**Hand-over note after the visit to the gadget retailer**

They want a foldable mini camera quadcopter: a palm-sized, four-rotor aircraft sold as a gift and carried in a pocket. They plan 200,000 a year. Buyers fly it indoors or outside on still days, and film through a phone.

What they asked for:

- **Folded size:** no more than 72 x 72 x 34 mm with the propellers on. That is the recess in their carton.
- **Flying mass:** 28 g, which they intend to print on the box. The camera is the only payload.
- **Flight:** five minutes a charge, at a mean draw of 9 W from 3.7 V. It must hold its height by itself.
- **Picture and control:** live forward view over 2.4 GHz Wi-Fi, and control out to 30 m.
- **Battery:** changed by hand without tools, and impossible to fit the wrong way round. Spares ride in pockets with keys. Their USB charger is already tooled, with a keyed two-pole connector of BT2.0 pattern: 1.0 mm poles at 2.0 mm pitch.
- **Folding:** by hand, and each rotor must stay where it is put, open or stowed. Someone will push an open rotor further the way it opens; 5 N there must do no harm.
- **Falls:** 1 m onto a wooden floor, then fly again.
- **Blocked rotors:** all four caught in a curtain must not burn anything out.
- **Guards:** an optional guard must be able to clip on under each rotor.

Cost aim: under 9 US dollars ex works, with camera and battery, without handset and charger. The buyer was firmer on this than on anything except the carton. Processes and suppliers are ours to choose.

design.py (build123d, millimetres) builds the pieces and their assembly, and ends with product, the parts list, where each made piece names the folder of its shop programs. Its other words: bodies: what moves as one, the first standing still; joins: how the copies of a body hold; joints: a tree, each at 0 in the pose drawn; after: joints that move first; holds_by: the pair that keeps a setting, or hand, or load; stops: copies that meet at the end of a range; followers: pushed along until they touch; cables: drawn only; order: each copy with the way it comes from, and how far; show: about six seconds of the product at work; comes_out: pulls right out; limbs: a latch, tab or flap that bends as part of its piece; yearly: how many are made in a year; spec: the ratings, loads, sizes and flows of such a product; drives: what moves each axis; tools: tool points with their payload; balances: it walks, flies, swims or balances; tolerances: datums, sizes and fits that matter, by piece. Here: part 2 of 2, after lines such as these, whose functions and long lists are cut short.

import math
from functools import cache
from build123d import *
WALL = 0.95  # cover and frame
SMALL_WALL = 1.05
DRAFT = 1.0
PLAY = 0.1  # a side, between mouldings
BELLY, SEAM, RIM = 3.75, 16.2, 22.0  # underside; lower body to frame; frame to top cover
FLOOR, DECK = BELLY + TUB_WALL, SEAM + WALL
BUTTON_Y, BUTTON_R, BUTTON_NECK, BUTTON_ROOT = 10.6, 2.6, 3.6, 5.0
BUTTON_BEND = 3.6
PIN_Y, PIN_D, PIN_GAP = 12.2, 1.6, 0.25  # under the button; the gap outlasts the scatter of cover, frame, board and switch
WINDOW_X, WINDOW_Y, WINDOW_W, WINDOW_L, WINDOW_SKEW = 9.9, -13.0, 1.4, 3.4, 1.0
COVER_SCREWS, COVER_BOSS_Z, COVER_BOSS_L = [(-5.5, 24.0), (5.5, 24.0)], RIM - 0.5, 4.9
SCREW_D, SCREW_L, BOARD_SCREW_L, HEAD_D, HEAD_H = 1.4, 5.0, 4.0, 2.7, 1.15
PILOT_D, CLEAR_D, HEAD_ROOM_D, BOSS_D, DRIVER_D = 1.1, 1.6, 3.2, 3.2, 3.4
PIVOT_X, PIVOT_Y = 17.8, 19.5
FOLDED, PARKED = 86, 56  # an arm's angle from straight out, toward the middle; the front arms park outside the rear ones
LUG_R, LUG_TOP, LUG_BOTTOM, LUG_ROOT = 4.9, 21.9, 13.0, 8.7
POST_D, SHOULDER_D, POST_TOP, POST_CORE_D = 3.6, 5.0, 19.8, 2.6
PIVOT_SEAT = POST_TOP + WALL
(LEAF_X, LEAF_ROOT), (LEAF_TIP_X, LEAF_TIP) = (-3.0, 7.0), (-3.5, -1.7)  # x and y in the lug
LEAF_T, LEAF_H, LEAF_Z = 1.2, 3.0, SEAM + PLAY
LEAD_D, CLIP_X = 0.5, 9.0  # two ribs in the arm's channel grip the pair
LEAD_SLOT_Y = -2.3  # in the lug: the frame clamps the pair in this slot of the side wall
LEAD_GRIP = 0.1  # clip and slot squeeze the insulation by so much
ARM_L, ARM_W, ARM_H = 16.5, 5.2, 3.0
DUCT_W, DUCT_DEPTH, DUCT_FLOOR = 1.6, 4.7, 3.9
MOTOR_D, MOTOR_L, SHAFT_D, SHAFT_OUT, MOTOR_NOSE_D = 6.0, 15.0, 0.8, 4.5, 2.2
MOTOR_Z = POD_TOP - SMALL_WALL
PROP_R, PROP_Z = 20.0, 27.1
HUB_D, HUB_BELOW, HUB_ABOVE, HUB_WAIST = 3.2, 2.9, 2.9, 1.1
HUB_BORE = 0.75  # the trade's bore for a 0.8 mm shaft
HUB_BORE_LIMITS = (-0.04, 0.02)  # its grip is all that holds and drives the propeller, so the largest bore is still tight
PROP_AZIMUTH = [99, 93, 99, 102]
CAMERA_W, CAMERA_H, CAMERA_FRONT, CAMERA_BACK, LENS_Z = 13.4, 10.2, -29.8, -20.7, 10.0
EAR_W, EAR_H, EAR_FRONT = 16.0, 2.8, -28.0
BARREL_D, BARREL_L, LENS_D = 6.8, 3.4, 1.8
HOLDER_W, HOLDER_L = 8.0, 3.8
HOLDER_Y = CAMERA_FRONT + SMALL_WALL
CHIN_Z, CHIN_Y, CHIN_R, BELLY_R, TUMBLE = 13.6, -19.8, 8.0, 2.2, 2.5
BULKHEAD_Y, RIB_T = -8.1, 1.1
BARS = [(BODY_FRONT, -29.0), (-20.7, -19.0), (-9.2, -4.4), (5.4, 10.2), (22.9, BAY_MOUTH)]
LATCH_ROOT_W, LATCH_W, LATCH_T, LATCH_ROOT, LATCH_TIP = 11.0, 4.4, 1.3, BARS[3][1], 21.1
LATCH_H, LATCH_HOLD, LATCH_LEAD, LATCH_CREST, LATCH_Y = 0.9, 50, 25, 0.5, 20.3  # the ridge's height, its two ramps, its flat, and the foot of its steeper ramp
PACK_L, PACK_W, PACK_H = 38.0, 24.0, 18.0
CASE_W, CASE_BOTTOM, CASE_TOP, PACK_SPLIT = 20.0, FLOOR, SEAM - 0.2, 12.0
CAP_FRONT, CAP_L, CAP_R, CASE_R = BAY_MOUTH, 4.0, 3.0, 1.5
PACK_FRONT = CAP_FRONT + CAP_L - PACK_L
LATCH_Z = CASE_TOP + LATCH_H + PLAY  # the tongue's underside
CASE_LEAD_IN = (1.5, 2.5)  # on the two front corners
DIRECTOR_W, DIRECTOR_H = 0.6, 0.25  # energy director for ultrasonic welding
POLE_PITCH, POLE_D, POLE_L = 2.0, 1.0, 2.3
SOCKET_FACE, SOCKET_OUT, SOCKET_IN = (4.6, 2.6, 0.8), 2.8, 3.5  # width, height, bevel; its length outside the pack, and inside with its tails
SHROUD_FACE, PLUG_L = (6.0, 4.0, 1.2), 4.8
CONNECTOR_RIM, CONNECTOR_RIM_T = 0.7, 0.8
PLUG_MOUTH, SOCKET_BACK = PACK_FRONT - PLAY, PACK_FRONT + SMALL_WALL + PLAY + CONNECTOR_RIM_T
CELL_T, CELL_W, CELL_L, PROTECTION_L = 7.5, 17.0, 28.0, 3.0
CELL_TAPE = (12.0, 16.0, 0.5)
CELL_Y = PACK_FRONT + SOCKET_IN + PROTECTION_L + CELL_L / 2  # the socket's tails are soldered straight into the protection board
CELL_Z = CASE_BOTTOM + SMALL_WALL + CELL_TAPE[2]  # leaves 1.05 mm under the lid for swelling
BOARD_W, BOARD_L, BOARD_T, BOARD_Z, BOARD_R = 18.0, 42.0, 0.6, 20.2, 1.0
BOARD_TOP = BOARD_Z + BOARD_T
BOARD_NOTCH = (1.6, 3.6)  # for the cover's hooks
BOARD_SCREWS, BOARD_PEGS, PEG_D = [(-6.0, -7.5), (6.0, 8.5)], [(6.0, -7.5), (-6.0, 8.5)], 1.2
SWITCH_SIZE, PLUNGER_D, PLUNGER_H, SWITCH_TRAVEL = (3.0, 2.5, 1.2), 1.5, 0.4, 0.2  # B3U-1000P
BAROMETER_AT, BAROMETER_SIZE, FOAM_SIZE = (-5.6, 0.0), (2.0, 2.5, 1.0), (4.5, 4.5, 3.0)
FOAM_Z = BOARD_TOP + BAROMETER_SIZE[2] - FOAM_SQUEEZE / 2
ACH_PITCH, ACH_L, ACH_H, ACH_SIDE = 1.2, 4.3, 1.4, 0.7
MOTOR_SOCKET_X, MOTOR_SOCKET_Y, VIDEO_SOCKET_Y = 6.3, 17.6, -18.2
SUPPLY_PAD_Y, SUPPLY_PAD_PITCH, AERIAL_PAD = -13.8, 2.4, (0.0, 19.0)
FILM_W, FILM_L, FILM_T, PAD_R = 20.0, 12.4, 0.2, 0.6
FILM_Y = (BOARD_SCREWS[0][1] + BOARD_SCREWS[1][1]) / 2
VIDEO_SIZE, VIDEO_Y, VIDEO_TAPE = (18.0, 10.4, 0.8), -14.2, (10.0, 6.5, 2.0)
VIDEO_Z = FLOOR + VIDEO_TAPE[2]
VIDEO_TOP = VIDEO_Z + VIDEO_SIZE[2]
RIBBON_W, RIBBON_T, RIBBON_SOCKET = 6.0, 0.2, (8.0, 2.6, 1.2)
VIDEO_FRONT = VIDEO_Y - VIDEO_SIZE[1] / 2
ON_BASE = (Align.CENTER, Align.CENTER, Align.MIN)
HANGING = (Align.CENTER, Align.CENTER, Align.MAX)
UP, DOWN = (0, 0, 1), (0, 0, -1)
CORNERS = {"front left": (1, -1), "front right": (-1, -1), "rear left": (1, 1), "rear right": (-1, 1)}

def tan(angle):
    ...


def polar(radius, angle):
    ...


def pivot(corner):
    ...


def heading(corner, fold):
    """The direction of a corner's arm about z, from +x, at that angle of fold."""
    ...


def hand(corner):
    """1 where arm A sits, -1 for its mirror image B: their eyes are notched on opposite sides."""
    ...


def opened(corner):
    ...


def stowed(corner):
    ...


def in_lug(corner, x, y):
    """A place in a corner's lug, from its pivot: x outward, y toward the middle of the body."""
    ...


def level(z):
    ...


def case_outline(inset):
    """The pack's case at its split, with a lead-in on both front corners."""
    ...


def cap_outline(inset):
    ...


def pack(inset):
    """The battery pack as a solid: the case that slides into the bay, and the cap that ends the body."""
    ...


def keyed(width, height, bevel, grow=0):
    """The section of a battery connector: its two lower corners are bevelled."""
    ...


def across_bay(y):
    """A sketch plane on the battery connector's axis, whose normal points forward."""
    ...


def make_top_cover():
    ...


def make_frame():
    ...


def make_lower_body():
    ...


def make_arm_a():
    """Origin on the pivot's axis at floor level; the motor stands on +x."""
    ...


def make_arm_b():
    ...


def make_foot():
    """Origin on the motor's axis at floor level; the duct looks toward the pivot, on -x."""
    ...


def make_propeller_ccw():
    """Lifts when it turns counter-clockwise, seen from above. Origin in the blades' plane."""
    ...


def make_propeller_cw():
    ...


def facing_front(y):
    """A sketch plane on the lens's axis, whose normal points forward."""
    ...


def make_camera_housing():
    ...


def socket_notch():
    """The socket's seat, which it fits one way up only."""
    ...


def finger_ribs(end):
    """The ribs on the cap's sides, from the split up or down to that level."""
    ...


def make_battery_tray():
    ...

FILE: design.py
@cache
def make_battery_lid():
    """Closed all over, and smooth above the cell."""
    with BuildPart() as lid:
        add(pack(0))
        add(finger_ribs(BELLY + PACK_H - BELLY_R - 0.2))
        add(pack(SMALL_WALL), mode=Mode.SUBTRACT)
        split(bisect_by=level(PACK_SPLIT), keep=Keep.TOP)
        # The energy director runs round the rim. It is drawn as moulded, standing in the tray's rim, into which it melts
        with BuildSketch(level(PACK_SPLIT)):
            for inset, mode in (((SMALL_WALL - DIRECTOR_W) / 2, Mode.ADD), ((SMALL_WALL + DIRECTOR_W) / 2, Mode.SUBTRACT)):
                add(case_outline(inset) + cap_outline(inset), mode=mode)
        extrude(amount=-DIRECTOR_H, taper=45)
        add(socket_notch(), mode=Mode.SUBTRACT)
        # Two corner posts and a tongue locate the lid in the tray
        for start, height, inset in ((PACK_SPLIT - 1, 1, SMALL_WALL + PLAY), (PACK_SPLIT, PACK_H, SMALL_WALL / 2)):
            with BuildPart():
                with BuildSketch(level(start)):
                    with Locations(*[(side * (CASE_W / 2 - SMALL_WALL), PACK_FRONT + CASE_LEAD_IN[1] - 0.3) for side in (-1, 1)]):
                        Rectangle(3.2, 1.6)
                    with Locations((0, CAP_FRONT + CAP_L - SMALL_WALL - PLAY)):
                        Rectangle(1.2, 2 * SMALL_WALL)
                extrude(amount=height, taper=-DRAFT * 0.6 * (height > 1))
                add(pack(inset), mode=Mode.INTERSECT)
        # The ridge that the frame's latch drops behind
        with BuildSketch(Plane.YZ):
            crest = -LATCH_H / tan(LATCH_HOLD)
            with Locations((LATCH_Y, CASE_TOP)):
                Polygon((0, 0), (crest, LATCH_H), (crest - LATCH_CREST, LATCH_H), (crest - LATCH_CREST - LATCH_H / tan(LATCH_LEAD), 0), align=None)
        extrude(amount=LATCH_W / 2, both=True)
    return lid.part


# ---------------------------------------------------------------- board and die-cut pieces


@cache
def make_flight_board():
    with BuildPart() as board:
        with BuildSketch() as outline:
            Rectangle(BOARD_W, BOARD_L)
            fillet(outline.vertices(), BOARD_R)
            with Locations((-BOARD_W / 2, WINDOW_Y), (BOARD_W / 2, WINDOW_Y)):
                RectangleRounded(*BOARD_NOTCH, 0.6, mode=Mode.SUBTRACT)
            with Locations(*BOARD_SCREWS):
                Circle(CLEAR_D / 2, mode=Mode.SUBTRACT)
            with Locations(*BOARD_PEGS):
                Circle(PEG_D / 2 + PLAY, mode=Mode.SUBTRACT)
        extrude(amount=BOARD_T)
    return board.part


def pad(width, length, thickness):
    with BuildPart() as piece:
        with BuildSketch():
            RectangleRounded(width, length, PAD_R)
        extrude(amount=thickness)
    return piece.part


def make_barometer_foam():
    return pad(*FOAM_SIZE)


def make_cell_tape():
    return pad(*CELL_TAPE)


def make_video_tape():
    return pad(*VIDEO_TAPE)


def make_insulating_sheet():
    """Lies between the board's pillars; its ends are stuck on the deck's bars."""
    return pad(FILM_W, FILM_L, FILM_T)


# ---------------------------------------------------------------- bought pieces


def make_screw(length=SCREW_L):
    with BuildPart() as screw:
        Cylinder(HEAD_D / 2, HEAD_H, align=ON_BASE)
        fillet(screw.edges().group_by(Axis.Z)[-1], 0.5)
        with BuildSketch(level(HEAD_H)):
            Rectangle(1.6, 0.4)
            Rectangle(0.4, 1.6)
        extrude(amount=-0.7, mode=Mode.SUBTRACT)
        Cylinder(SCREW_D / 2, length, align=HANGING)
        chamfer(screw.edges().group_by(Axis.Z)[0], 0.4)
    return screw.part


def make_motor_can():
    with BuildPart() as can:
        Cylinder(MOTOR_D / 2, MOTOR_L, align=HANGING)
        fillet(can.edges().group_by(Axis.Z)[-1], 0.4)
        Cylinder(MOTOR_NOSE_D / 2, 0.5, align=ON_BASE)
        with Locations((0, 0, -MOTOR_L)):
            Cylinder(MOTOR_D / 2 - 0.5, 0.4, align=ON_BASE, mode=Mode.SUBTRACT)  # the brush cap lies inside the rim
        with Locations((0, 0, 0.5)):
            Hole(SHAFT_D / 2 + 0.03, MOTOR_L - 1.5)
    return can.part


def make_motor_can_ccw():
    """The same can; its brushes are set, and its leads coloured, for the other way round."""
    return make_motor_can()


def make_motor_shaft():
    with BuildPart() as shaft:
        with Locations((0, 0, SHAFT_OUT)):
            Cylinder(SHAFT_D / 2, SHAFT_OUT + MOTOR_L - 3, align=HANGING)
        chamfer(shaft.edges().group_by(Axis.Z)[-1], 0.1)
    return shaft.part


def make_motor_shaft_ccw():
    return make_motor_shaft()


def block(width, length, height, edge=0.1):
    with BuildPart() as piece:
        Box(width, length, height, align=ON_BASE)
        chamfer(piece.edges().group_by(Axis.Z)[-1], edge)
    return piece.part


def make_cell():
    with BuildPart() as cell:
        Box(CELL_W, CELL_L, CELL_T, align=ON_BASE)
        fillet(cell.edges().filter_by(Axis.Y), 1.8)
        fillet(cell.faces().sort_by(Axis.Y)[-1].edges(), 0.8)
    return cell.part


def make_protection_board():
    with BuildPart() as board:
        with Locations((0, -(CELL_L + PROTECTION_L) / 2, CELL_T / 2)):
            Box(CELL_W - 2, PROTECTION_L, CELL_T - 0.5)
        fillet(board.faces().sort_by(Axis.Y)[0].edges(), 0.4)
    return board.part


def make_battery_socket():
    """Its barrel stands out of the pack, and its rim lies between the front wall and a rib."""
    with BuildPart() as socket:
        with BuildSketch(across_bay(SOCKET_BACK)):
            add(keyed(*SOCKET_FACE))
        extrude(amount=SOCKET_BACK - PACK_FRONT + SOCKET_OUT)
        chamfer(socket.edges().group_by(Axis.Y)[0], 0.3)
        with BuildSketch(across_bay(SOCKET_BACK)):
            add(keyed(*SOCKET_FACE, CONNECTOR_RIM))
        extrude(amount=CONNECTOR_RIM_T)
        with Locations(across_bay(PACK_FRONT - SOCKET_OUT)):
            with GridLocations(POLE_PITCH, 0, 2, 1):
                CounterSinkHole(POLE_D / 2, POLE_D / 2 + 0.15, POLE_L + 0.3)
    return socket.part


def make_battery_plug():
    """Its shroud meets the socket's barrel before the poles do; two rims lie either side of the bulkhead."""
    with BuildPart() as plug:
        with BuildSketch(across_bay(PLUG_MOUTH)):
            add(keyed(*SHROUD_FACE))
        extrude(amount=PLUG_L)
        half = RIB_T / 2 + 1.5 * PLAY
        for start, length in ((PLUG_MOUTH, PLUG_MOUTH - BULKHEAD_Y - half), (BULKHEAD_Y - half, CONNECTOR_RIM_T)):
            with BuildSketch(across_bay(start)):
                Rectangle(SHROUD_FACE[0] + 2 * CONNECTOR_RIM, SHROUD_FACE[1])
            extrude(amount=length)
        with BuildSketch(across_bay(PLUG_MOUTH)):
            add(keyed(*SOCKET_FACE, PLAY))
        extrude(amount=SOCKET_OUT, mode=Mode.SUBTRACT)
        chamfer(plug.faces().sort_by(Axis.Y)[-1].inner_wires()[0].edges(), 0.3)
        with BuildSketch(across_bay(PLUG_MOUTH - SOCKET_OUT)):
            with GridLocations(POLE_PITCH, 0, 2, 1):
                Circle(POLE_D / 2)
        extrude(amount=-POLE_L)
        chamfer(plug.edges().filter_by(GeomType.CIRCLE).group_by(Axis.Y)[-1], 0.2)
    return plug.part


def ach_plug(poles, grip=0.04):
    """The wires leave toward -y; a key on one side lets it in one way only."""
    width = (poles - 1) * ACH_PITCH + 1.6 + grip
    with BuildPart() as plug:
        with Locations((0, -0.5, 0.2)):
            Box(width, ACH_L - 0.4, ACH_H - 0.2, align=ON_BASE)
        with Locations((width / 2, 0, 0.2)):
            Box(0.6, 0.8, ACH_H - 0.2, align=ON_BASE)
    return plug.part


def ach_socket(poles):
    with BuildPart() as socket:
        Box((poles - 1) * ACH_PITCH + 1.6 + 2 * ACH_SIDE, ACH_L, ACH_H, align=ON_BASE)
        add(ach_plug(poles, 0), mode=Mode.SUBTRACT)
    return socket.part


def make_motor_plug():
    return ach_plug(2)


def make_motor_socket():
    return ach_socket(2)


def make_video_plug():
    return ach_plug(3)


def make_video_socket():
    return ach_socket(3)


def make_switch():
    with BuildPart() as switch:
        add(block(*SWITCH_SIZE))
        with Locations((0, 0, SWITCH_SIZE[2])):
            Hole(PLUNGER_D / 2 + 0.03, 0.6 + SWITCH_TRAVEL)
    return switch.part


def make_switch_plunger():
    with BuildPart() as plunger:
        with Locations((0, 0, SWITCH_SIZE[2] - 0.6)):
            Cylinder(PLUNGER_D / 2, 0.6 + PLUNGER_H, align=ON_BASE)
    return plunger.part


def make_barometer():
    return block(*BAROMETER_SIZE)


def make_camera_module():
    """Image sensor in its square holder, and the fluted lens barrel."""
    with BuildPart() as module:
        with BuildSketch(facing_front(HOLDER_Y)):
            Circle(BARREL_D / 2)
        extrude(amount=BARREL_L)
        chamfer(module.edges().group_by(Axis.Y)[0], 0.3)
        with BuildSketch(facing_front(HOLDER_Y - BARREL_L)):
            with PolarLocations(BARREL_D / 2 + 0.6, 6):
                Circle(0.9)
        extrude(amount=-1.2, mode=Mode.SUBTRACT)
        with Locations(facing_front(HOLDER_Y - BARREL_L)):
            CounterSinkHole(LENS_D / 2, LENS_D / 2 + 0.4, 1.0, 120)
        with BuildSketch(facing_front(HOLDER_Y)):
            RectangleRounded(HOLDER_W, HOLDER_W, 0.4)
        extrude(amount=-HOLDER_L)
    return module.part


def make_lens():
    with BuildPart() as lens:
        with BuildSketch(facing_front(HOLDER_Y - BARREL_L + 1.0)):
            Circle(LENS_D / 2)
        extrude(amount=0.9)
        fillet(lens.edges().group_by(Axis.Y)[0], 0.6)
    return lens.part


def make_ribbon():
    with BuildPart() as ribbon:
        with Locations((0, HOLDER_Y + HOLDER_L, VIDEO_TOP + 0.4)):
            Box(RIBBON_W, VIDEO_FRONT + 1.8 - HOLDER_Y - HOLDER_L, RIBBON_T, align=(Align.CENTER, Align.MIN, Align.MIN))
    return ribbon.part


def make_ribbon_socket():
    with BuildPart() as socket:
        with Locations((0, VIDEO_FRONT + RIBBON_SOCKET[1] / 2, VIDEO_TOP)):
            add(block(*RIBBON_SOCKET))
        add(make_ribbon(), mode=Mode.SUBTRACT)
    return socket.part


def make_video_board():
    return pad(*VIDEO_SIZE)


def make_video_chip():
    return block(6.0, 6.0, 0.9)


def make_video_memory():
    return block(3.0, 4.0, 0.8)


def make_video_crystal():
    return block(2.5, 2.0, 0.6)


# ---------------------------------------------------------------- places

ARM_AT = {corner: Location(pivot(corner), heading(corner, stowed(corner))) for corner in CORNERS}
POD_AT = {corner: place * Location((ARM_L, 0, 0)) for corner, place in ARM_AT.items()}
MOTOR_AT = {corner: place * Location((0, 0, MOTOR_Z)) for corner, place in POD_AT.items()}
PROP_AT = {corner: Location(place.position + (0, 0, PROP_Z), (0, 0, turn)) for (corner, place), turn in zip(POD_AT.items(), PROP_AZIMUTH)}
SOCKET_AT = {corner: Location((side * MOTOR_SOCKET_X, end * MOTOR_SOCKET_Y, BOARD_TOP), (0, 0, 90 * side)) for corner, (side, end) in CORNERS.items()}
CLOCKWISE, COUNTER_CLOCKWISE = ("front left", "rear right"), ("front right", "rear left")

if __name__ == "__main__":
    screw, motor_socket, motor_plug = make_screw(), make_motor_socket(), make_motor_plug()
    assembly = Compound(children=[
        Location((0, 0, 0)) * make_lower_body(),  # Lower body-1
        Location((0, 0, 0)) * make_frame(),  # Frame-1
        Location((0, 0, 0)) * make_top_cover(),  # Top cover-1
        *[ARM_AT[corner] * make_arm_a() for corner in COUNTER_CLOCKWISE],  # Arm A
        *[ARM_AT[corner] * make_arm_b() for corner in CLOCKWISE],  # Arm B
        *[place * make_foot() for place in POD_AT.values()],  # Foot
        *[MOTOR_AT[corner] * make_motor_can() for corner in CLOCKWISE],  # Motor can
        *[MOTOR_AT[corner] * make_motor_shaft() for corner in CLOCKWISE],  # Motor shaft
        *[MOTOR_AT[corner] * make_motor_can_ccw() for corner in COUNTER_CLOCKWISE],  # Motor can CCW
        *[MOTOR_AT[corner] * make_motor_shaft_ccw() for corner in COUNTER_CLOCKWISE],  # Motor shaft CCW
        *[PROP_AT[corner] * make_propeller_cw() for corner in CLOCKWISE],  # Propeller CW
        *[PROP_AT[corner] * make_propeller_ccw() for corner in COUNTER_CLOCKWISE],  # Propeller CCW
        *[Location((*pivot(corner), PIVOT_SEAT)) * screw for corner in CORNERS],  # Pivot screw
        *[Location((x, y, BOARD_TOP)) * make_screw(BOARD_SCREW_L) for x, y in BOARD_SCREWS],  # Board screw
        *[Location((x, y, COVER_BOSS_Z - WALL), (180, 0, 0)) * screw for x, y in COVER_SCREWS],  # Cover screw
        Location((0, 0, 0)) * make_camera_housing(),  # Camera housing-1
        Location((0, 0, 0)) * make_camera_module(),  # Camera module-1
        Location((0, 0, 0)) * make_lens(),  # Lens-1
        Location((0, 0, 0)) * make_ribbon(),  # Ribbon-1
        Location((0, VIDEO_Y + 1.3, FLOOR)) * make_video_tape(),  # Video tape-1
        Location((0, VIDEO_Y, VIDEO_Z)) * make_video_board(),  # Video board-1
        Location((0, 0, 0)) * make_ribbon_socket(),  # Ribbon socket-1
        Location((0, VIDEO_Y + 1.3, VIDEO_TOP)) * make_video_chip(),  # Video chip-1
        Location((-6, VIDEO_Y + 2, VIDEO_TOP)) * make_video_memory(),  # Video memory-1
        Location((5.5, VIDEO_Y + 0.5, VIDEO_TOP)) * make_video_crystal(),  # Video crystal-1
        Location((0, FILM_Y, DECK)) * make_insulating_sheet(),  # Insulating sheet-1
        Location((0, 0, BOARD_Z)) * make_flight_board(),  # Flight board-1
        Location((0, PIN_Y, BOARD_TOP)) * make_switch(),  # Switch-1
        Location((0, PIN_Y, BOARD_TOP)) * make_switch_plunger(),  # Switch plunger-1
        Location((*BAROMETER_AT, BOARD_TOP)) * make_barometer(),  # Barometer-1
        Location((*BAROMETER_AT, FOAM_Z)) * make_barometer_foam(),  # Barometer foam-1
        *[place * motor_socket for place in SOCKET_AT.values()],  # Motor socket
        *[place * motor_plug for place in SOCKET_AT.values()],  # Motor plug
        Location((0, VIDEO_SOCKET_Y, BOARD_TOP)) * make_video_socket(),  # Video socket-1
        Location((0, VIDEO_SOCKET_Y, BOARD_TOP)) * make_video_plug(),  # Video plug-1
        Location((0, 0, 0)) * make_battery_plug(),  # Battery plug-1
        Location((0, 0, 0)) * make_battery_tray(),  # Battery tray-1
        Location((0, 0, 0)) * make_battery_lid(),  # Battery lid-1
        Location((0, 0, 0)) * make_battery_socket(),  # Battery socket-1
        Location((0, CELL_Y, CELL_Z - CELL_TAPE[2])) * make_cell_tape(),  # Cell tape-1
        Location((0, CELL_Y, CELL_Z)) * make_cell(),  # Cell-1
        Location((0, CELL_Y, CELL_Z)) * make_protection_board(),  # Protection board-1
    ])


# ---------------------------------------------------------------- wiring

SUPPLY_D, BEND = 1.0, 1.8
# The slack of a motor's leads lies in an S in the lug's well: x, y and heading
WELL_Z, WELL_LOOP = 15.2, [(0.3, 3.0, 180), (-1.3, 4.6, 90), (-2.9, 6.2, 180), (-4.5, 4.6, 270)]
LEAD_WAYS = {"front": (0, 9.3), "rear": (1.7, 9.8)}  # how far aside they leave the arm, and the x at which they rise inside the frame
SUPPLY_LOOP_R, SUPPLY_LOOP_Y = 3.3, -13.0  # the pigtail's turn of slack


def point(body, place, at, way):
    """A point of a cable with its direction, from a piece's coordinates."""
    spot = (place * Location(at)).position
    return [body, list(spot), list(((place * Location(Vector(at) + Vector(way))).position - spot).normalized())]


def motor_lead(corner, pole):
    """From the brush cap round into the duct, up it, through the arm's clip, round the well, through the wall's slot and up to the plug. Pole 1 is plus."""
    (side, end), outward = CORNERS[corner], hand(corner)
    duct_x, low, run_z, slot_z = ARM_L - DUCT_DEPTH + 0.4, DUCT_FLOOR + 0.6 + BEND, SEAM + 1.0, SEAM - (LEAD_D - LEAD_GRIP) / 2
    plug_z, plug_y = BOARD_TOP + ACH_H / 2, MOTOR_SOCKET_Y - pole * side * end * ACH_PITCH / 2
    lane = math.copysign(LEAD_D / 2 + 0.02, MOTOR_SOCKET_Y - plug_y)
    y, (drift, riser) = outward * lane, LEAD_WAYS[corner.split()[0]]
    on_arm = [((duct_x + 2 * BEND, y, MOTOR_Z - MOTOR_L + 0.4), DOWN), ((duct_x + 2 * BEND, y, low), DOWN), ((duct_x + BEND, y, low - BEND), (-1, 0, 0)),
              ((duct_x, y, low), UP), ((duct_x, y, run_z - BEND), UP), ((duct_x - BEND, y, run_z), (-1, 0, 0)),
              ((CLIP_X - SMALL_WALL / 2, y, run_z - 0.3), (-1, 0, -0.3)), ((LUG_R, outward * drift, WELL_Z + lane), (-1, 0, -0.2))]
    in_well = [((x, along, WELL_Z + lane), polar(1, angle)) for x, along, angle in WELL_LOOP]
    in_well += [((-3.3, LEAD_SLOT_Y + lane + BEND, WELL_Z + 0.3 + lane), (0, -1, 0.2)), ((-5.1, LEAD_SLOT_Y + lane, slot_z), (-1, 0, 0))]
    slot_y, turn_x = PIVOT_Y - LEAD_SLOT_Y - lane, MOTOR_SOCKET_X + 2.45 + BEND + lane
    in_body = [((riser + 1.6, slot_y, slot_z), (-1, 0, 0)), ((riser, slot_y, slot_z + 1.6), UP), ((riser + 0.5, slot_y, plug_z - BEND - 0.3), (0.4, -0.1, 1)),
               ((turn_x, plug_y + BEND + lane, plug_z), (0, -1, 0)), ((MOTOR_SOCKET_X + 2.45, plug_y, plug_z), (-1, 0, 0))]
    return ([point(f"{corner} arm", ARM_AT[corner], at, way) for at, way in on_arm]
            + fixed(*[((*in_lug(corner, x, along), z), (side * a, -end * b, c)) for (x, along, z), (a, b, c) in in_well])
            + fixed(*[[(side * a, end * b, c) for a, b, c in pair] for pair in in_body]))


def fixed(*route):
    return [["body", list(at), list(Vector(way).normalized())] for at, way in route]


def supply_lead(pole):
    """The board's pigtail, long enough to seat its plug in plain view before the board is laid down."""
    x, y, r, z = POLE_PITCH / 2, SUPPLY_LOOP_Y, SUPPLY_LOOP_R, PACK_SPLIT
    route = [((x, PLUG_MOUTH - PLUG_L, z), (0, -1, 0)), ((x, y, z), (0, -1, 0)), ((x + r, y - r, z + 0.4), (1, 0, 0.15)), ((x + 2 * r, y, z + 1.3), (0, 1, 0.2)),
             ((x + r, y + r, z + 2.6), (-1, 0, 0.45)), ((SUPPLY_PAD_PITCH / 2 + 0.1, y + 0.7, z + 5.1), (-0.3, -1, 0.9)), ((SUPPLY_PAD_PITCH / 2, SUPPLY_PAD_Y, BOARD_Z), UP)]
    return fixed(*[[(pole * a, b, c) for a, b, c in pair] for pair in route])


def socket_tail(pole):
    """Straight from a pole of the pack's socket into the protection board."""
    return [["pack", [pole * POLE_PITCH / 2, y, PACK_SPLIT], [0, 1, 0]] for y in (SOCKET_BACK, PACK_FRONT + SOCKET_IN)]


def video_lead(k):
    x, y, z = (k - 1) * ACH_PITCH, VIDEO_SOCKET_Y - 2.45, BOARD_TOP + ACH_H / 2
    return fixed(((x, y, z), (0, -1, 0)), ((x, y - 0.6, z), (0, -1, 0)), ((x, y - 0.6 - BEND, z - BEND), DOWN), ((x, y - 0.6, z - 2 * BEND), (0, 1, 0)),
                 ((x, BARS[1][1], z - 2 * BEND), (0, 1, 0)), ((x + 0.5, BARS[1][1] + BEND, z - 3 * BEND), (0.5, 0, -1)),
                 ((6.3 + x, VIDEO_FRONT + 1.4, VIDEO_TOP + 1), DOWN), ((6.3 + x, VIDEO_FRONT + 1.4, VIDEO_TOP), DOWN))


LEAD_COLOURS = {True: ("red", "blue"), False: ("white", "black")}
# Rails: VBAT, 3.7 V from the cell (5.6 A steady, 11.2 A in bursts) through its protection board (trips at 8 A), the keyed battery socket and plug (9 A) and the
#        board's pigtail of two 1.0 mm leads: 2.1 A hovering, 3.5 A at full throttle, 6.3 A with all four rotors blocked;
#        +3V0, from the flight board's regulator (60 mA), latched on by the button and held by the controller.
# Motors 1 to 4: 0.8 A each from VBAT (1.5 A stalled), switched by Q1 to Q4 with a flyback diode each; two leads to plugs J1 to J4 (2 A).
#        With plus on pin 1, the red and blue motors turn clockwise, and the white and black ones counter-clockwise.
# Stall: the controller reads the current at the shunt R15, and stops the motors when it lies 0.4 A over what the throttle asks for 0.3 s.
# Watchdog: in the controller, on its own clock; only the loop that reads R15 feeds it. After 0.3 s unfed it resets the controller,
#        and a resistor from gate to ground at each of Q1 to Q4 switches the motors off. They stay off until the pilot starts them again.
# Opening an arm draws its leads' slack out of the well; it is drawn at rest
# Video module: 0.2 A from VBAT through the switch Q5, ground and serial data on plug J5; the lens module hangs on its ribbon.
# Inertial sensor and barometer: on the flight board, I2C. Radio: on the flight board, SPI, with a 31 mm wire aerial.
# No stop button: the firmware cuts the motors, and pulling the pack is the hard disconnect.
CABLES = [
    *[{"d": LEAD_D, "finish": f"{colour} plastic", "through": motor_lead(corner, pole)}
      for corner in CORNERS for pole, colour in zip((1, -1), LEAD_COLOURS[corner in CLOCKWISE])],
    *[{"d": SUPPLY_D, "finish": f"{colour} plastic", "through": supply_lead(pole)} for pole, colour in ((1, "red"), (-1, "black"))],
    *[{"d": POLE_D, "finish": "tin", "through": socket_tail(pole)} for pole in (1, -1)],
    *[{"d": LEAD_D, "finish": f"{colour} plastic", "through": video_lead(k)} for k, colour in enumerate(("red", "black", "white"))],
    {"d": LEAD_D, "finish": "grey plastic", "through": fixed(((*AERIAL_PAD, BOARD_TOP), UP), ((1.5, 18.2, BOARD_TOP + 3.2), (1, -1, 0.4)), ((6.5, 11, RIM + 3), (0, -1, 0)), ((6.5, -7, RIM + 3), (0, -1, 0)))},
    # The video aerial points away from the bay, through the gap between the camera's flange and the side wall
    {"d": LEAD_D, "finish": "grey plastic", "through": fixed(((-8.3, VIDEO_Y + 4, VIDEO_TOP), UP), ((-10, VIDEO_Y, PACK_SPLIT), (0, -1, 0.4)),
                                                             ((-10, CAMERA_BACK + 1.5, SEAM - 1.6), (0, -1, 0)), ((-8.2, EAR_FRONT, SEAM - 2), (0.3, -1, -0.1)))},
]


# ---------------------------------------------------------------- product

def moulded(folder, finish="#2e3033 plastic", material="ABS"):
    return {"folder": folder, "material": material, "finish": finish}


def bought(name, material, finish, grams):
    return {"bought": name, "material": material, "finish": finish, "grams": grams}


def swing(corner, fold):
    """The value of a corner's fold joint at that angle of fold."""
    return heading(corner, fold) - heading(corner, stowed(corner))


def along_arm(corner):
    """The turn of a rotor that lays its blades along its arm."""
    return round((heading(corner, stowed(corner)) - PROP_AZIMUTH[NUMBER[corner] - 1] + 90) % 180 - 90)


def neighbour(corner):
    return corner.replace("front", "rear") if "front" in corner else corner.replace("rear", "front")


def detent(corner):
    """A lug's leaf, which bends away from the eye."""
    xs, ys = zip(in_lug(corner, LEAF_TIP_X - LEAF_T - PLAY, LEAF_TIP - PLAY), in_lug(corner, PLAY - SHOULDER_D / 2, LEAF_ROOT - PLAY))
    return {"name": f"{corner} detent", "of": "Lower body-1", "box": [[min(xs), min(ys), LEAF_Z - PLAY / 2], [max(xs), max(ys), LEAF_Z + LEAF_H + PLAY]],
            "at": [*in_lug(corner, LEAF_X - LEAF_T / 2, LEAF_ROOT - PLAY), LEAF_Z + LEAF_H / 2], "axis": [0, 0, hand(corner)], "range": [0, 5]}


def put(*copies, way=UP, travel=25):
    return {"put": list(copies), "from": list(way), "travel": travel}


def each(piece, count=4):
    return [f"{piece}-{n + 1}" for n in range(count)]


NUMBER = {corner: n + 1 for n, corner in enumerate(CORNERS)}
ARM = {corner: f"Arm {kind}-{n + 1}" for kind, pair in (("A", COUNTER_CLOCKWISE), ("B", CLOCKWISE)) for n, corner in enumerate(pair)}
PROPELLER = {corner: f"Propeller {kind}-{n + 1}" for kind, pair in (("CW", CLOCKWISE), ("CCW", COUNTER_CLOCKWISE)) for n, corner in enumerate(pair)}
CAN, SHAFT = ({corner: f"Motor {part}{kind}-{n + 1}" for kind, pair in (("", CLOCKWISE), (" CCW", COUNTER_CLOCKWISE)) for n, corner in enumerate(pair)} for part in ("can", "shaft"))
MOTOR_CW, MOTOR_CCW = (f"coreless motor 6 x 15, {kind}, shaft 0.8, 3.7 V, 50000 rpm unloaded, 1.5 A stalled"
                       for kind in ("clockwise (red and blue leads)", "counter-clockwise (white and black leads)"))
SCREW = {"bought": "TAPPING 1.4x5", "finish": "blackened steel"}
VIDEO = "Wi-Fi video module 2.4 GHz with 0.3 megapixel camera on a ribbon, 3.7 V 0.2 A"
CELL = "lithium polymer pouch cell 751728, 3.7 V, 224 mAh, at least 203 mAh at 2.4 A, 25C steady and 50C in bursts, with protection board (8 A) and thermistor"
SWITCH = "tactile switch B3U-1000P, 3 x 2.5 x 1.6, surface mount, 1.5 N"
MOTOR_RATED, MOTOR_PEAK, MOTOR_RPM = 0.0005, 0.001, 50000  # N m at 0.8 A and at stall, and the speed without a propeller; with one, 25000 rpm and 11 g of thrust
BLACK = "#1d1e21 plastic"
ALL_OPEN = {f"{corner} fold": swing(corner, opened(corner)) for corner in CORNERS}

product = {
    "name": "Foldable mini camera quadcopter",
    "yearly": 200000,
    "pieces": {
        "Lower body": moulded("lower_body", BLACK),
        "Frame": moulded("frame", BLACK),
        "Top cover": moulded("top_cover"),
        "Arm A": moulded("arm_a", BLACK),
        "Arm B": moulded("arm_b", BLACK),
        "Foot": moulded("foot", BLACK, "PP"),
        "Propeller CW": moulded("propeller_cw", "#47494c plastic", "PP"),
        "Propeller CCW": moulded("propeller_ccw", "#47494c plastic", "PP"),
        "Camera housing": moulded("camera_housing", BLACK),
        "Battery tray": moulded("battery_tray", BLACK),
        "Battery lid": moulded("battery_lid", BLACK),
        "Flight board": {"folder": "flight_board", "material": "FR4", "finish": "green plastic"},
        "Insulating sheet": {"folder": "insulating_sheet", "material": "PET", "finish": "clear"},
        "Barometer foam": {"folder": "barometer_foam", "material": "foam", "finish": "black foam"},
        "Cell tape": {"folder": "cell_tape", "material": "foam", "finish": "white foam"},
        "Video tape": {"folder": "video_tape", "material": "foam", "finish": "white foam"},
        "Pivot screw": SCREW,
        "Board screw": SCREW | {"bought": "TAPPING 1.4x4"},
        "Cover screw": SCREW,
        "Motor can": bought(MOTOR_CW, "steel, nickel plated", "nickel", 1.6),
        "Motor shaft": bought(MOTOR_CW, "stainless steel", "steel", 0.087),
        "Motor can CCW": bought(MOTOR_CCW, "steel, nickel plated", "nickel", 1.6),
        "Motor shaft CCW": bought(MOTOR_CCW, "stainless steel", "steel", 0.087),
        "Camera module": bought(VIDEO, "plastic", "black plastic", 0.45),
        "Lens": bought(VIDEO, "acrylic", "clear", 0.002),
        "Ribbon": bought(VIDEO, "polyimide and copper", "#c07a1c plastic", 0.02),
        "Ribbon socket": bought(VIDEO, "plastic", "#e8e2cf plastic", 0.04),
        "Video board": bought(VIDEO, "FR4", "red plastic", 0.35),
        "Video chip": bought(VIDEO, "epoxy", "black plastic", 0.09),
        "Video memory": bought(VIDEO, "epoxy", "black plastic", 0.03),
        "Video crystal": bought(VIDEO, "ceramic and steel", "nickel", 0.01),
        "Switch": bought(SWITCH, "plastic and steel", "steel", 0.02),
        "Switch plunger": bought(SWITCH, "plastic", "black plastic", 0.002),
        "Barometer": bought("barometer BMP280, 3 V", "steel lid on laminate", "steel", 0.01),
        "Motor socket": bought("JST ACH socket BM02B-ACHSS, 2 poles, 2 A", "nylon and brass", "white plastic", 0.025),
        "Motor plug": bought("JST ACH plug ACHR-02V-S, 2 poles, 2 A", "nylon and brass", "#e8e2cf plastic", 0.02),
        "Video socket": bought("JST ACH socket BM03B-ACHSS, 3 poles, 2 A", "nylon and brass", "white plastic", 0.03),
        "Video plug": bought("JST ACH plug ACHR-03V-S, 3 poles, 2 A", "nylon and brass", "#e8e2cf plastic", 0.03),
        "Battery plug": bought("battery plug, BT2.0 pattern, keyed shroud, 2 poles at 2.0 mm, 9 A", "nylon and brass", "white plastic", 0.18),
        "Battery socket": bought("battery socket, BT2.0 pattern, keyed, with solder tails, 2 poles at 2.0 mm, 9 A", "nylon and brass", "white plastic", 0.15),
        "Cell": bought(CELL, "foil pouch, lithium polymer", "silver foil", 5.4),
        "Protection board": bought(CELL, "circuit board under polyimide tape", "yellow tape", 0.3),
    },
    "bodies": {
        "body": ["Lower body-1", "Frame-1", "Top cover-1"],
        **{f"{corner} arm": [ARM[corner], f"Foot-{n}", CAN[corner]] for corner, n in NUMBER.items()},
        **{f"{corner} propeller": [SHAFT[corner], PROPELLER[corner]] for corner in CORNERS},
        "plunger": ["Switch plunger-1"],
        "pack": ["Battery tray-1", "Battery lid-1", "Battery socket-1", "Cell tape-1", "Cell-1", "Protection board-1"],
    },
    "joins": [
        *[[CAN[corner], ARM[corner], "press"] for corner in CORNERS],
        *[[f"Foot-{n}", ARM[corner], "snap"] for corner, n in NUMBER.items()],
        *[[PROPELLER[corner], SHAFT[corner], "press"] for corner in CORNERS],
        *[[f"Motor plug-{n}", f"Motor socket-{n}", "press"] for n in NUMBER.values()],
        ["Video plug-1", "Video socket-1", "press"],
        *[[part, "Flight board-1", "solder"] for part in (*each("Motor socket"), "Video socket-1", "Switch-1", "Barometer-1")],
        ["Barometer foam-1", "Top cover-1", "glue"],
        ["Insulating sheet-1", "Frame-1", "glue"],
        ["Camera module-1", "Camera housing-1", "glue"],
        ["Camera housing-1", "Lower body-1", "press"],
        ["Battery plug-1", "Lower body-1", "press"],
        ["Video tape-1", "Lower body-1", "glue"],
        ["Video tape-1", "Video board-1", "glue"],
        ["Top cover-1", "Frame-1", "snap"],
        ["Cell tape-1", "Battery tray-1", "glue"],
        ["Cell tape-1", "Cell-1", "glue"],
        ["Protection board-1", "Cell-1", "solder"],
        ["Battery lid-1", "Battery tray-1", "weld"],
    ],
    "joints": [
        # A front arm opens from where it is parked with the rear one still folded; only its last 30 degrees inward need that one out of the way
        *[{"name": f"{corner} fold", "type": "hinge", "on": "body", "moves": f"{corner} arm", "at": [*pivot(corner), SEAM + ARM_H / 2], "axis": list(UP),
           "range": sorted(swing(corner, fold) for fold in (opened(corner), FOLDED)), "holds_by": [f"{corner} detent", ARM[corner]],
           "after": {f"{neighbour(corner)} fold": swing(neighbour(corner), opened(neighbour(corner))), **{f"{c} rotor": along_arm(c) for c in (corner, neighbour(corner))}}} for corner in CORNERS],
        *[{"name": f"{corner} rotor", "type": "hinge", "on": f"{corner} arm", "moves": f"{corner} propeller", "at": list(MOTOR_AT[corner].position), "axis": list(UP),
           "after": ALL_OPEN} for corner in CORNERS],
        {"name": "switch", "type": "slide", "on": "body", "moves": "plunger", "at": [0, PIN_Y, BOARD_TOP + SWITCH_SIZE[2]], "axis": list(DOWN), "range": [0, SWITCH_TRAVEL]},
        {"name": "battery", "type": "slide", "on": "body", "moves": "pack", "at": [0, CAP_FRONT, PACK_SPLIT], "axis": [0, 1, 0], "range": [0, PACK_L - CAP_L], "comes_out": True,
         "holds_by": ["latch", "Battery lid-1"]},
    ],
    "stops": [
        *[{"joint": f"{corner} fold", "at": swing(corner, fold), "between": [ARM[corner], "Frame-1"]} for corner in CORNERS for fold in (opened(corner), FOLDED)],
        {"joint": "battery", "at": 0, "between": ["Battery tray-1", "Lower body-1"]},
    ],

    "limbs": [
        {"name": "button", "of": "Top cover-1", "box": [[-BUTTON_R - 0.01, BUTTON_ROOT + 0.1, RIM], [BUTTON_R + 0.01, BUTTON_Y + BUTTON_R + 0.01, RIM + 8]],
         "at": [0, BUTTON_ROOT, RIM + 6], "axis": [-1, 0, 0], "range": [0, BUTTON_BEND]},
        *[detent(corner) for corner in CORNERS],
        {"name": "latch", "of": "Frame-1", "box": [[-LATCH_ROOT_W / 2 - PLAY, LATCH_ROOT + PLAY, CASE_TOP], [LATCH_ROOT_W / 2 + PLAY, LATCH_TIP + PLAY / 2, LATCH_Z + LATCH_T + PLAY]],
         "at": [0, LATCH_ROOT + PLAY, LATCH_Z + LATCH_T / 2], "axis": [1, 0, 0], "range": [0, 5]},
    ],
    "followers": [
        {"joint": "switch", "between": ["Switch plunger-1", "button"], "toward": -1},
        *[{"joint": f"{corner} detent", "between": [f"{corner} detent", ARM[corner]], "toward": -1} for corner in CORNERS],
        {"joint": "latch", "between": ["latch", "Battery lid-1"], "toward": -1},
    ],
    "drives": [{"joint": f"{corner} rotor", "by": [CAN[corner], SHAFT[corner]], "rated": MOTOR_RATED, "peak": MOTOR_PEAK, "speed": 6 * MOTOR_RPM, "brake": False}
               for corner in CORNERS],
    "tools": [{"on": "Camera module-1", "at": [0, HOLDER_Y - BARREL_L, LENS_Z], "payload_kg": 0}],
    "balances": True,  # it flies
    "cables": CABLES,
    "tolerances": {piece: {"features": [{"at": [HUB_BORE / 2, 0, -HUB_BELOW / 2], "size": list(HUB_BORE_LIMITS)}]} for piece in ("Propeller CW", "Propeller CCW")},
    "order": [
        put("Lower body-1"),
        put("Video tape-1"),
        {"group": "camera", "steps": [
            put("Camera housing-1"),
            put("Camera module-1", "Lens-1", "Ribbon-1", "Ribbon socket-1", "Video board-1", "Video chip-1", "Video memory-1", "Video crystal-1", way=(0, 1, 0))]},
        put("@camera"),
        *[step for corner, n in NUMBER.items() for step in (
            {"group": f"{corner} arm", "steps": [put(ARM[corner]), put(CAN[corner], SHAFT[corner], way=DOWN), put(f"Foot-{n}", way=DOWN)]},
            put(f"@{corner} arm"))],  # its leads are laid round the post and into the wall's slot as it goes on
        put("Frame-1"),
        put(*each("Pivot screw"), travel=15),
        put("Insulating sheet-1"),
        {"group": "board", "steps": [
            put("Flight board-1"), put(*each("Motor socket"), "Video socket-1", "Barometer-1", travel=8), put("Switch-1", "Switch plunger-1", travel=8)]},
        put("Battery plug-1"),  # on the board's pigtail, which is soldered on beforehand
        put("@board"),
        put(*each("Board screw", 2), travel=15),
        put(*each("Motor plug"), "Video plug-1", travel=12),
        {"group": "cover", "steps": [put("Top cover-1"), put("Barometer foam-1", way=DOWN)]},
        put("@cover"),
        put(*each("Cover screw", 2), way=DOWN),
        *[put(PROPELLER[corner], travel=12) for corner in reversed(CORNERS)],
        # The socket is soldered to the protection board beforehand, and goes into the tray with the cell
        {"group": "pack", "steps": [put("Battery tray-1"), put("Cell tape-1"), put("Cell-1", "Protection board-1"), put("Battery socket-1"), put("Battery lid-1")]},
        put("@pack", way=(0, 1, 0), travel=45),
    ],
    "show": [
        {"move": {joint: value for joint, value in ALL_OPEN.items() if "front" in joint}, "seconds": 1},
        {"move": {joint: value for joint, value in ALL_OPEN.items() if "rear" in joint}, "seconds": 1},
        {"move": {"button": BUTTON_BEND}, "seconds": 0.3},
        {"move": {"button": 0}, "light": True, "seconds": 0.3},
        {"move": {f"{corner} rotor": -2880 if corner in CLOCKWISE else 2880 for corner in CORNERS}, "seconds": 3.4, "steady": True},
    ],
    "spec": {"grams": 28, "size": [65, 65, 30], "volts": 3.7, "watts": 9, "run_hours": 0.083},
}
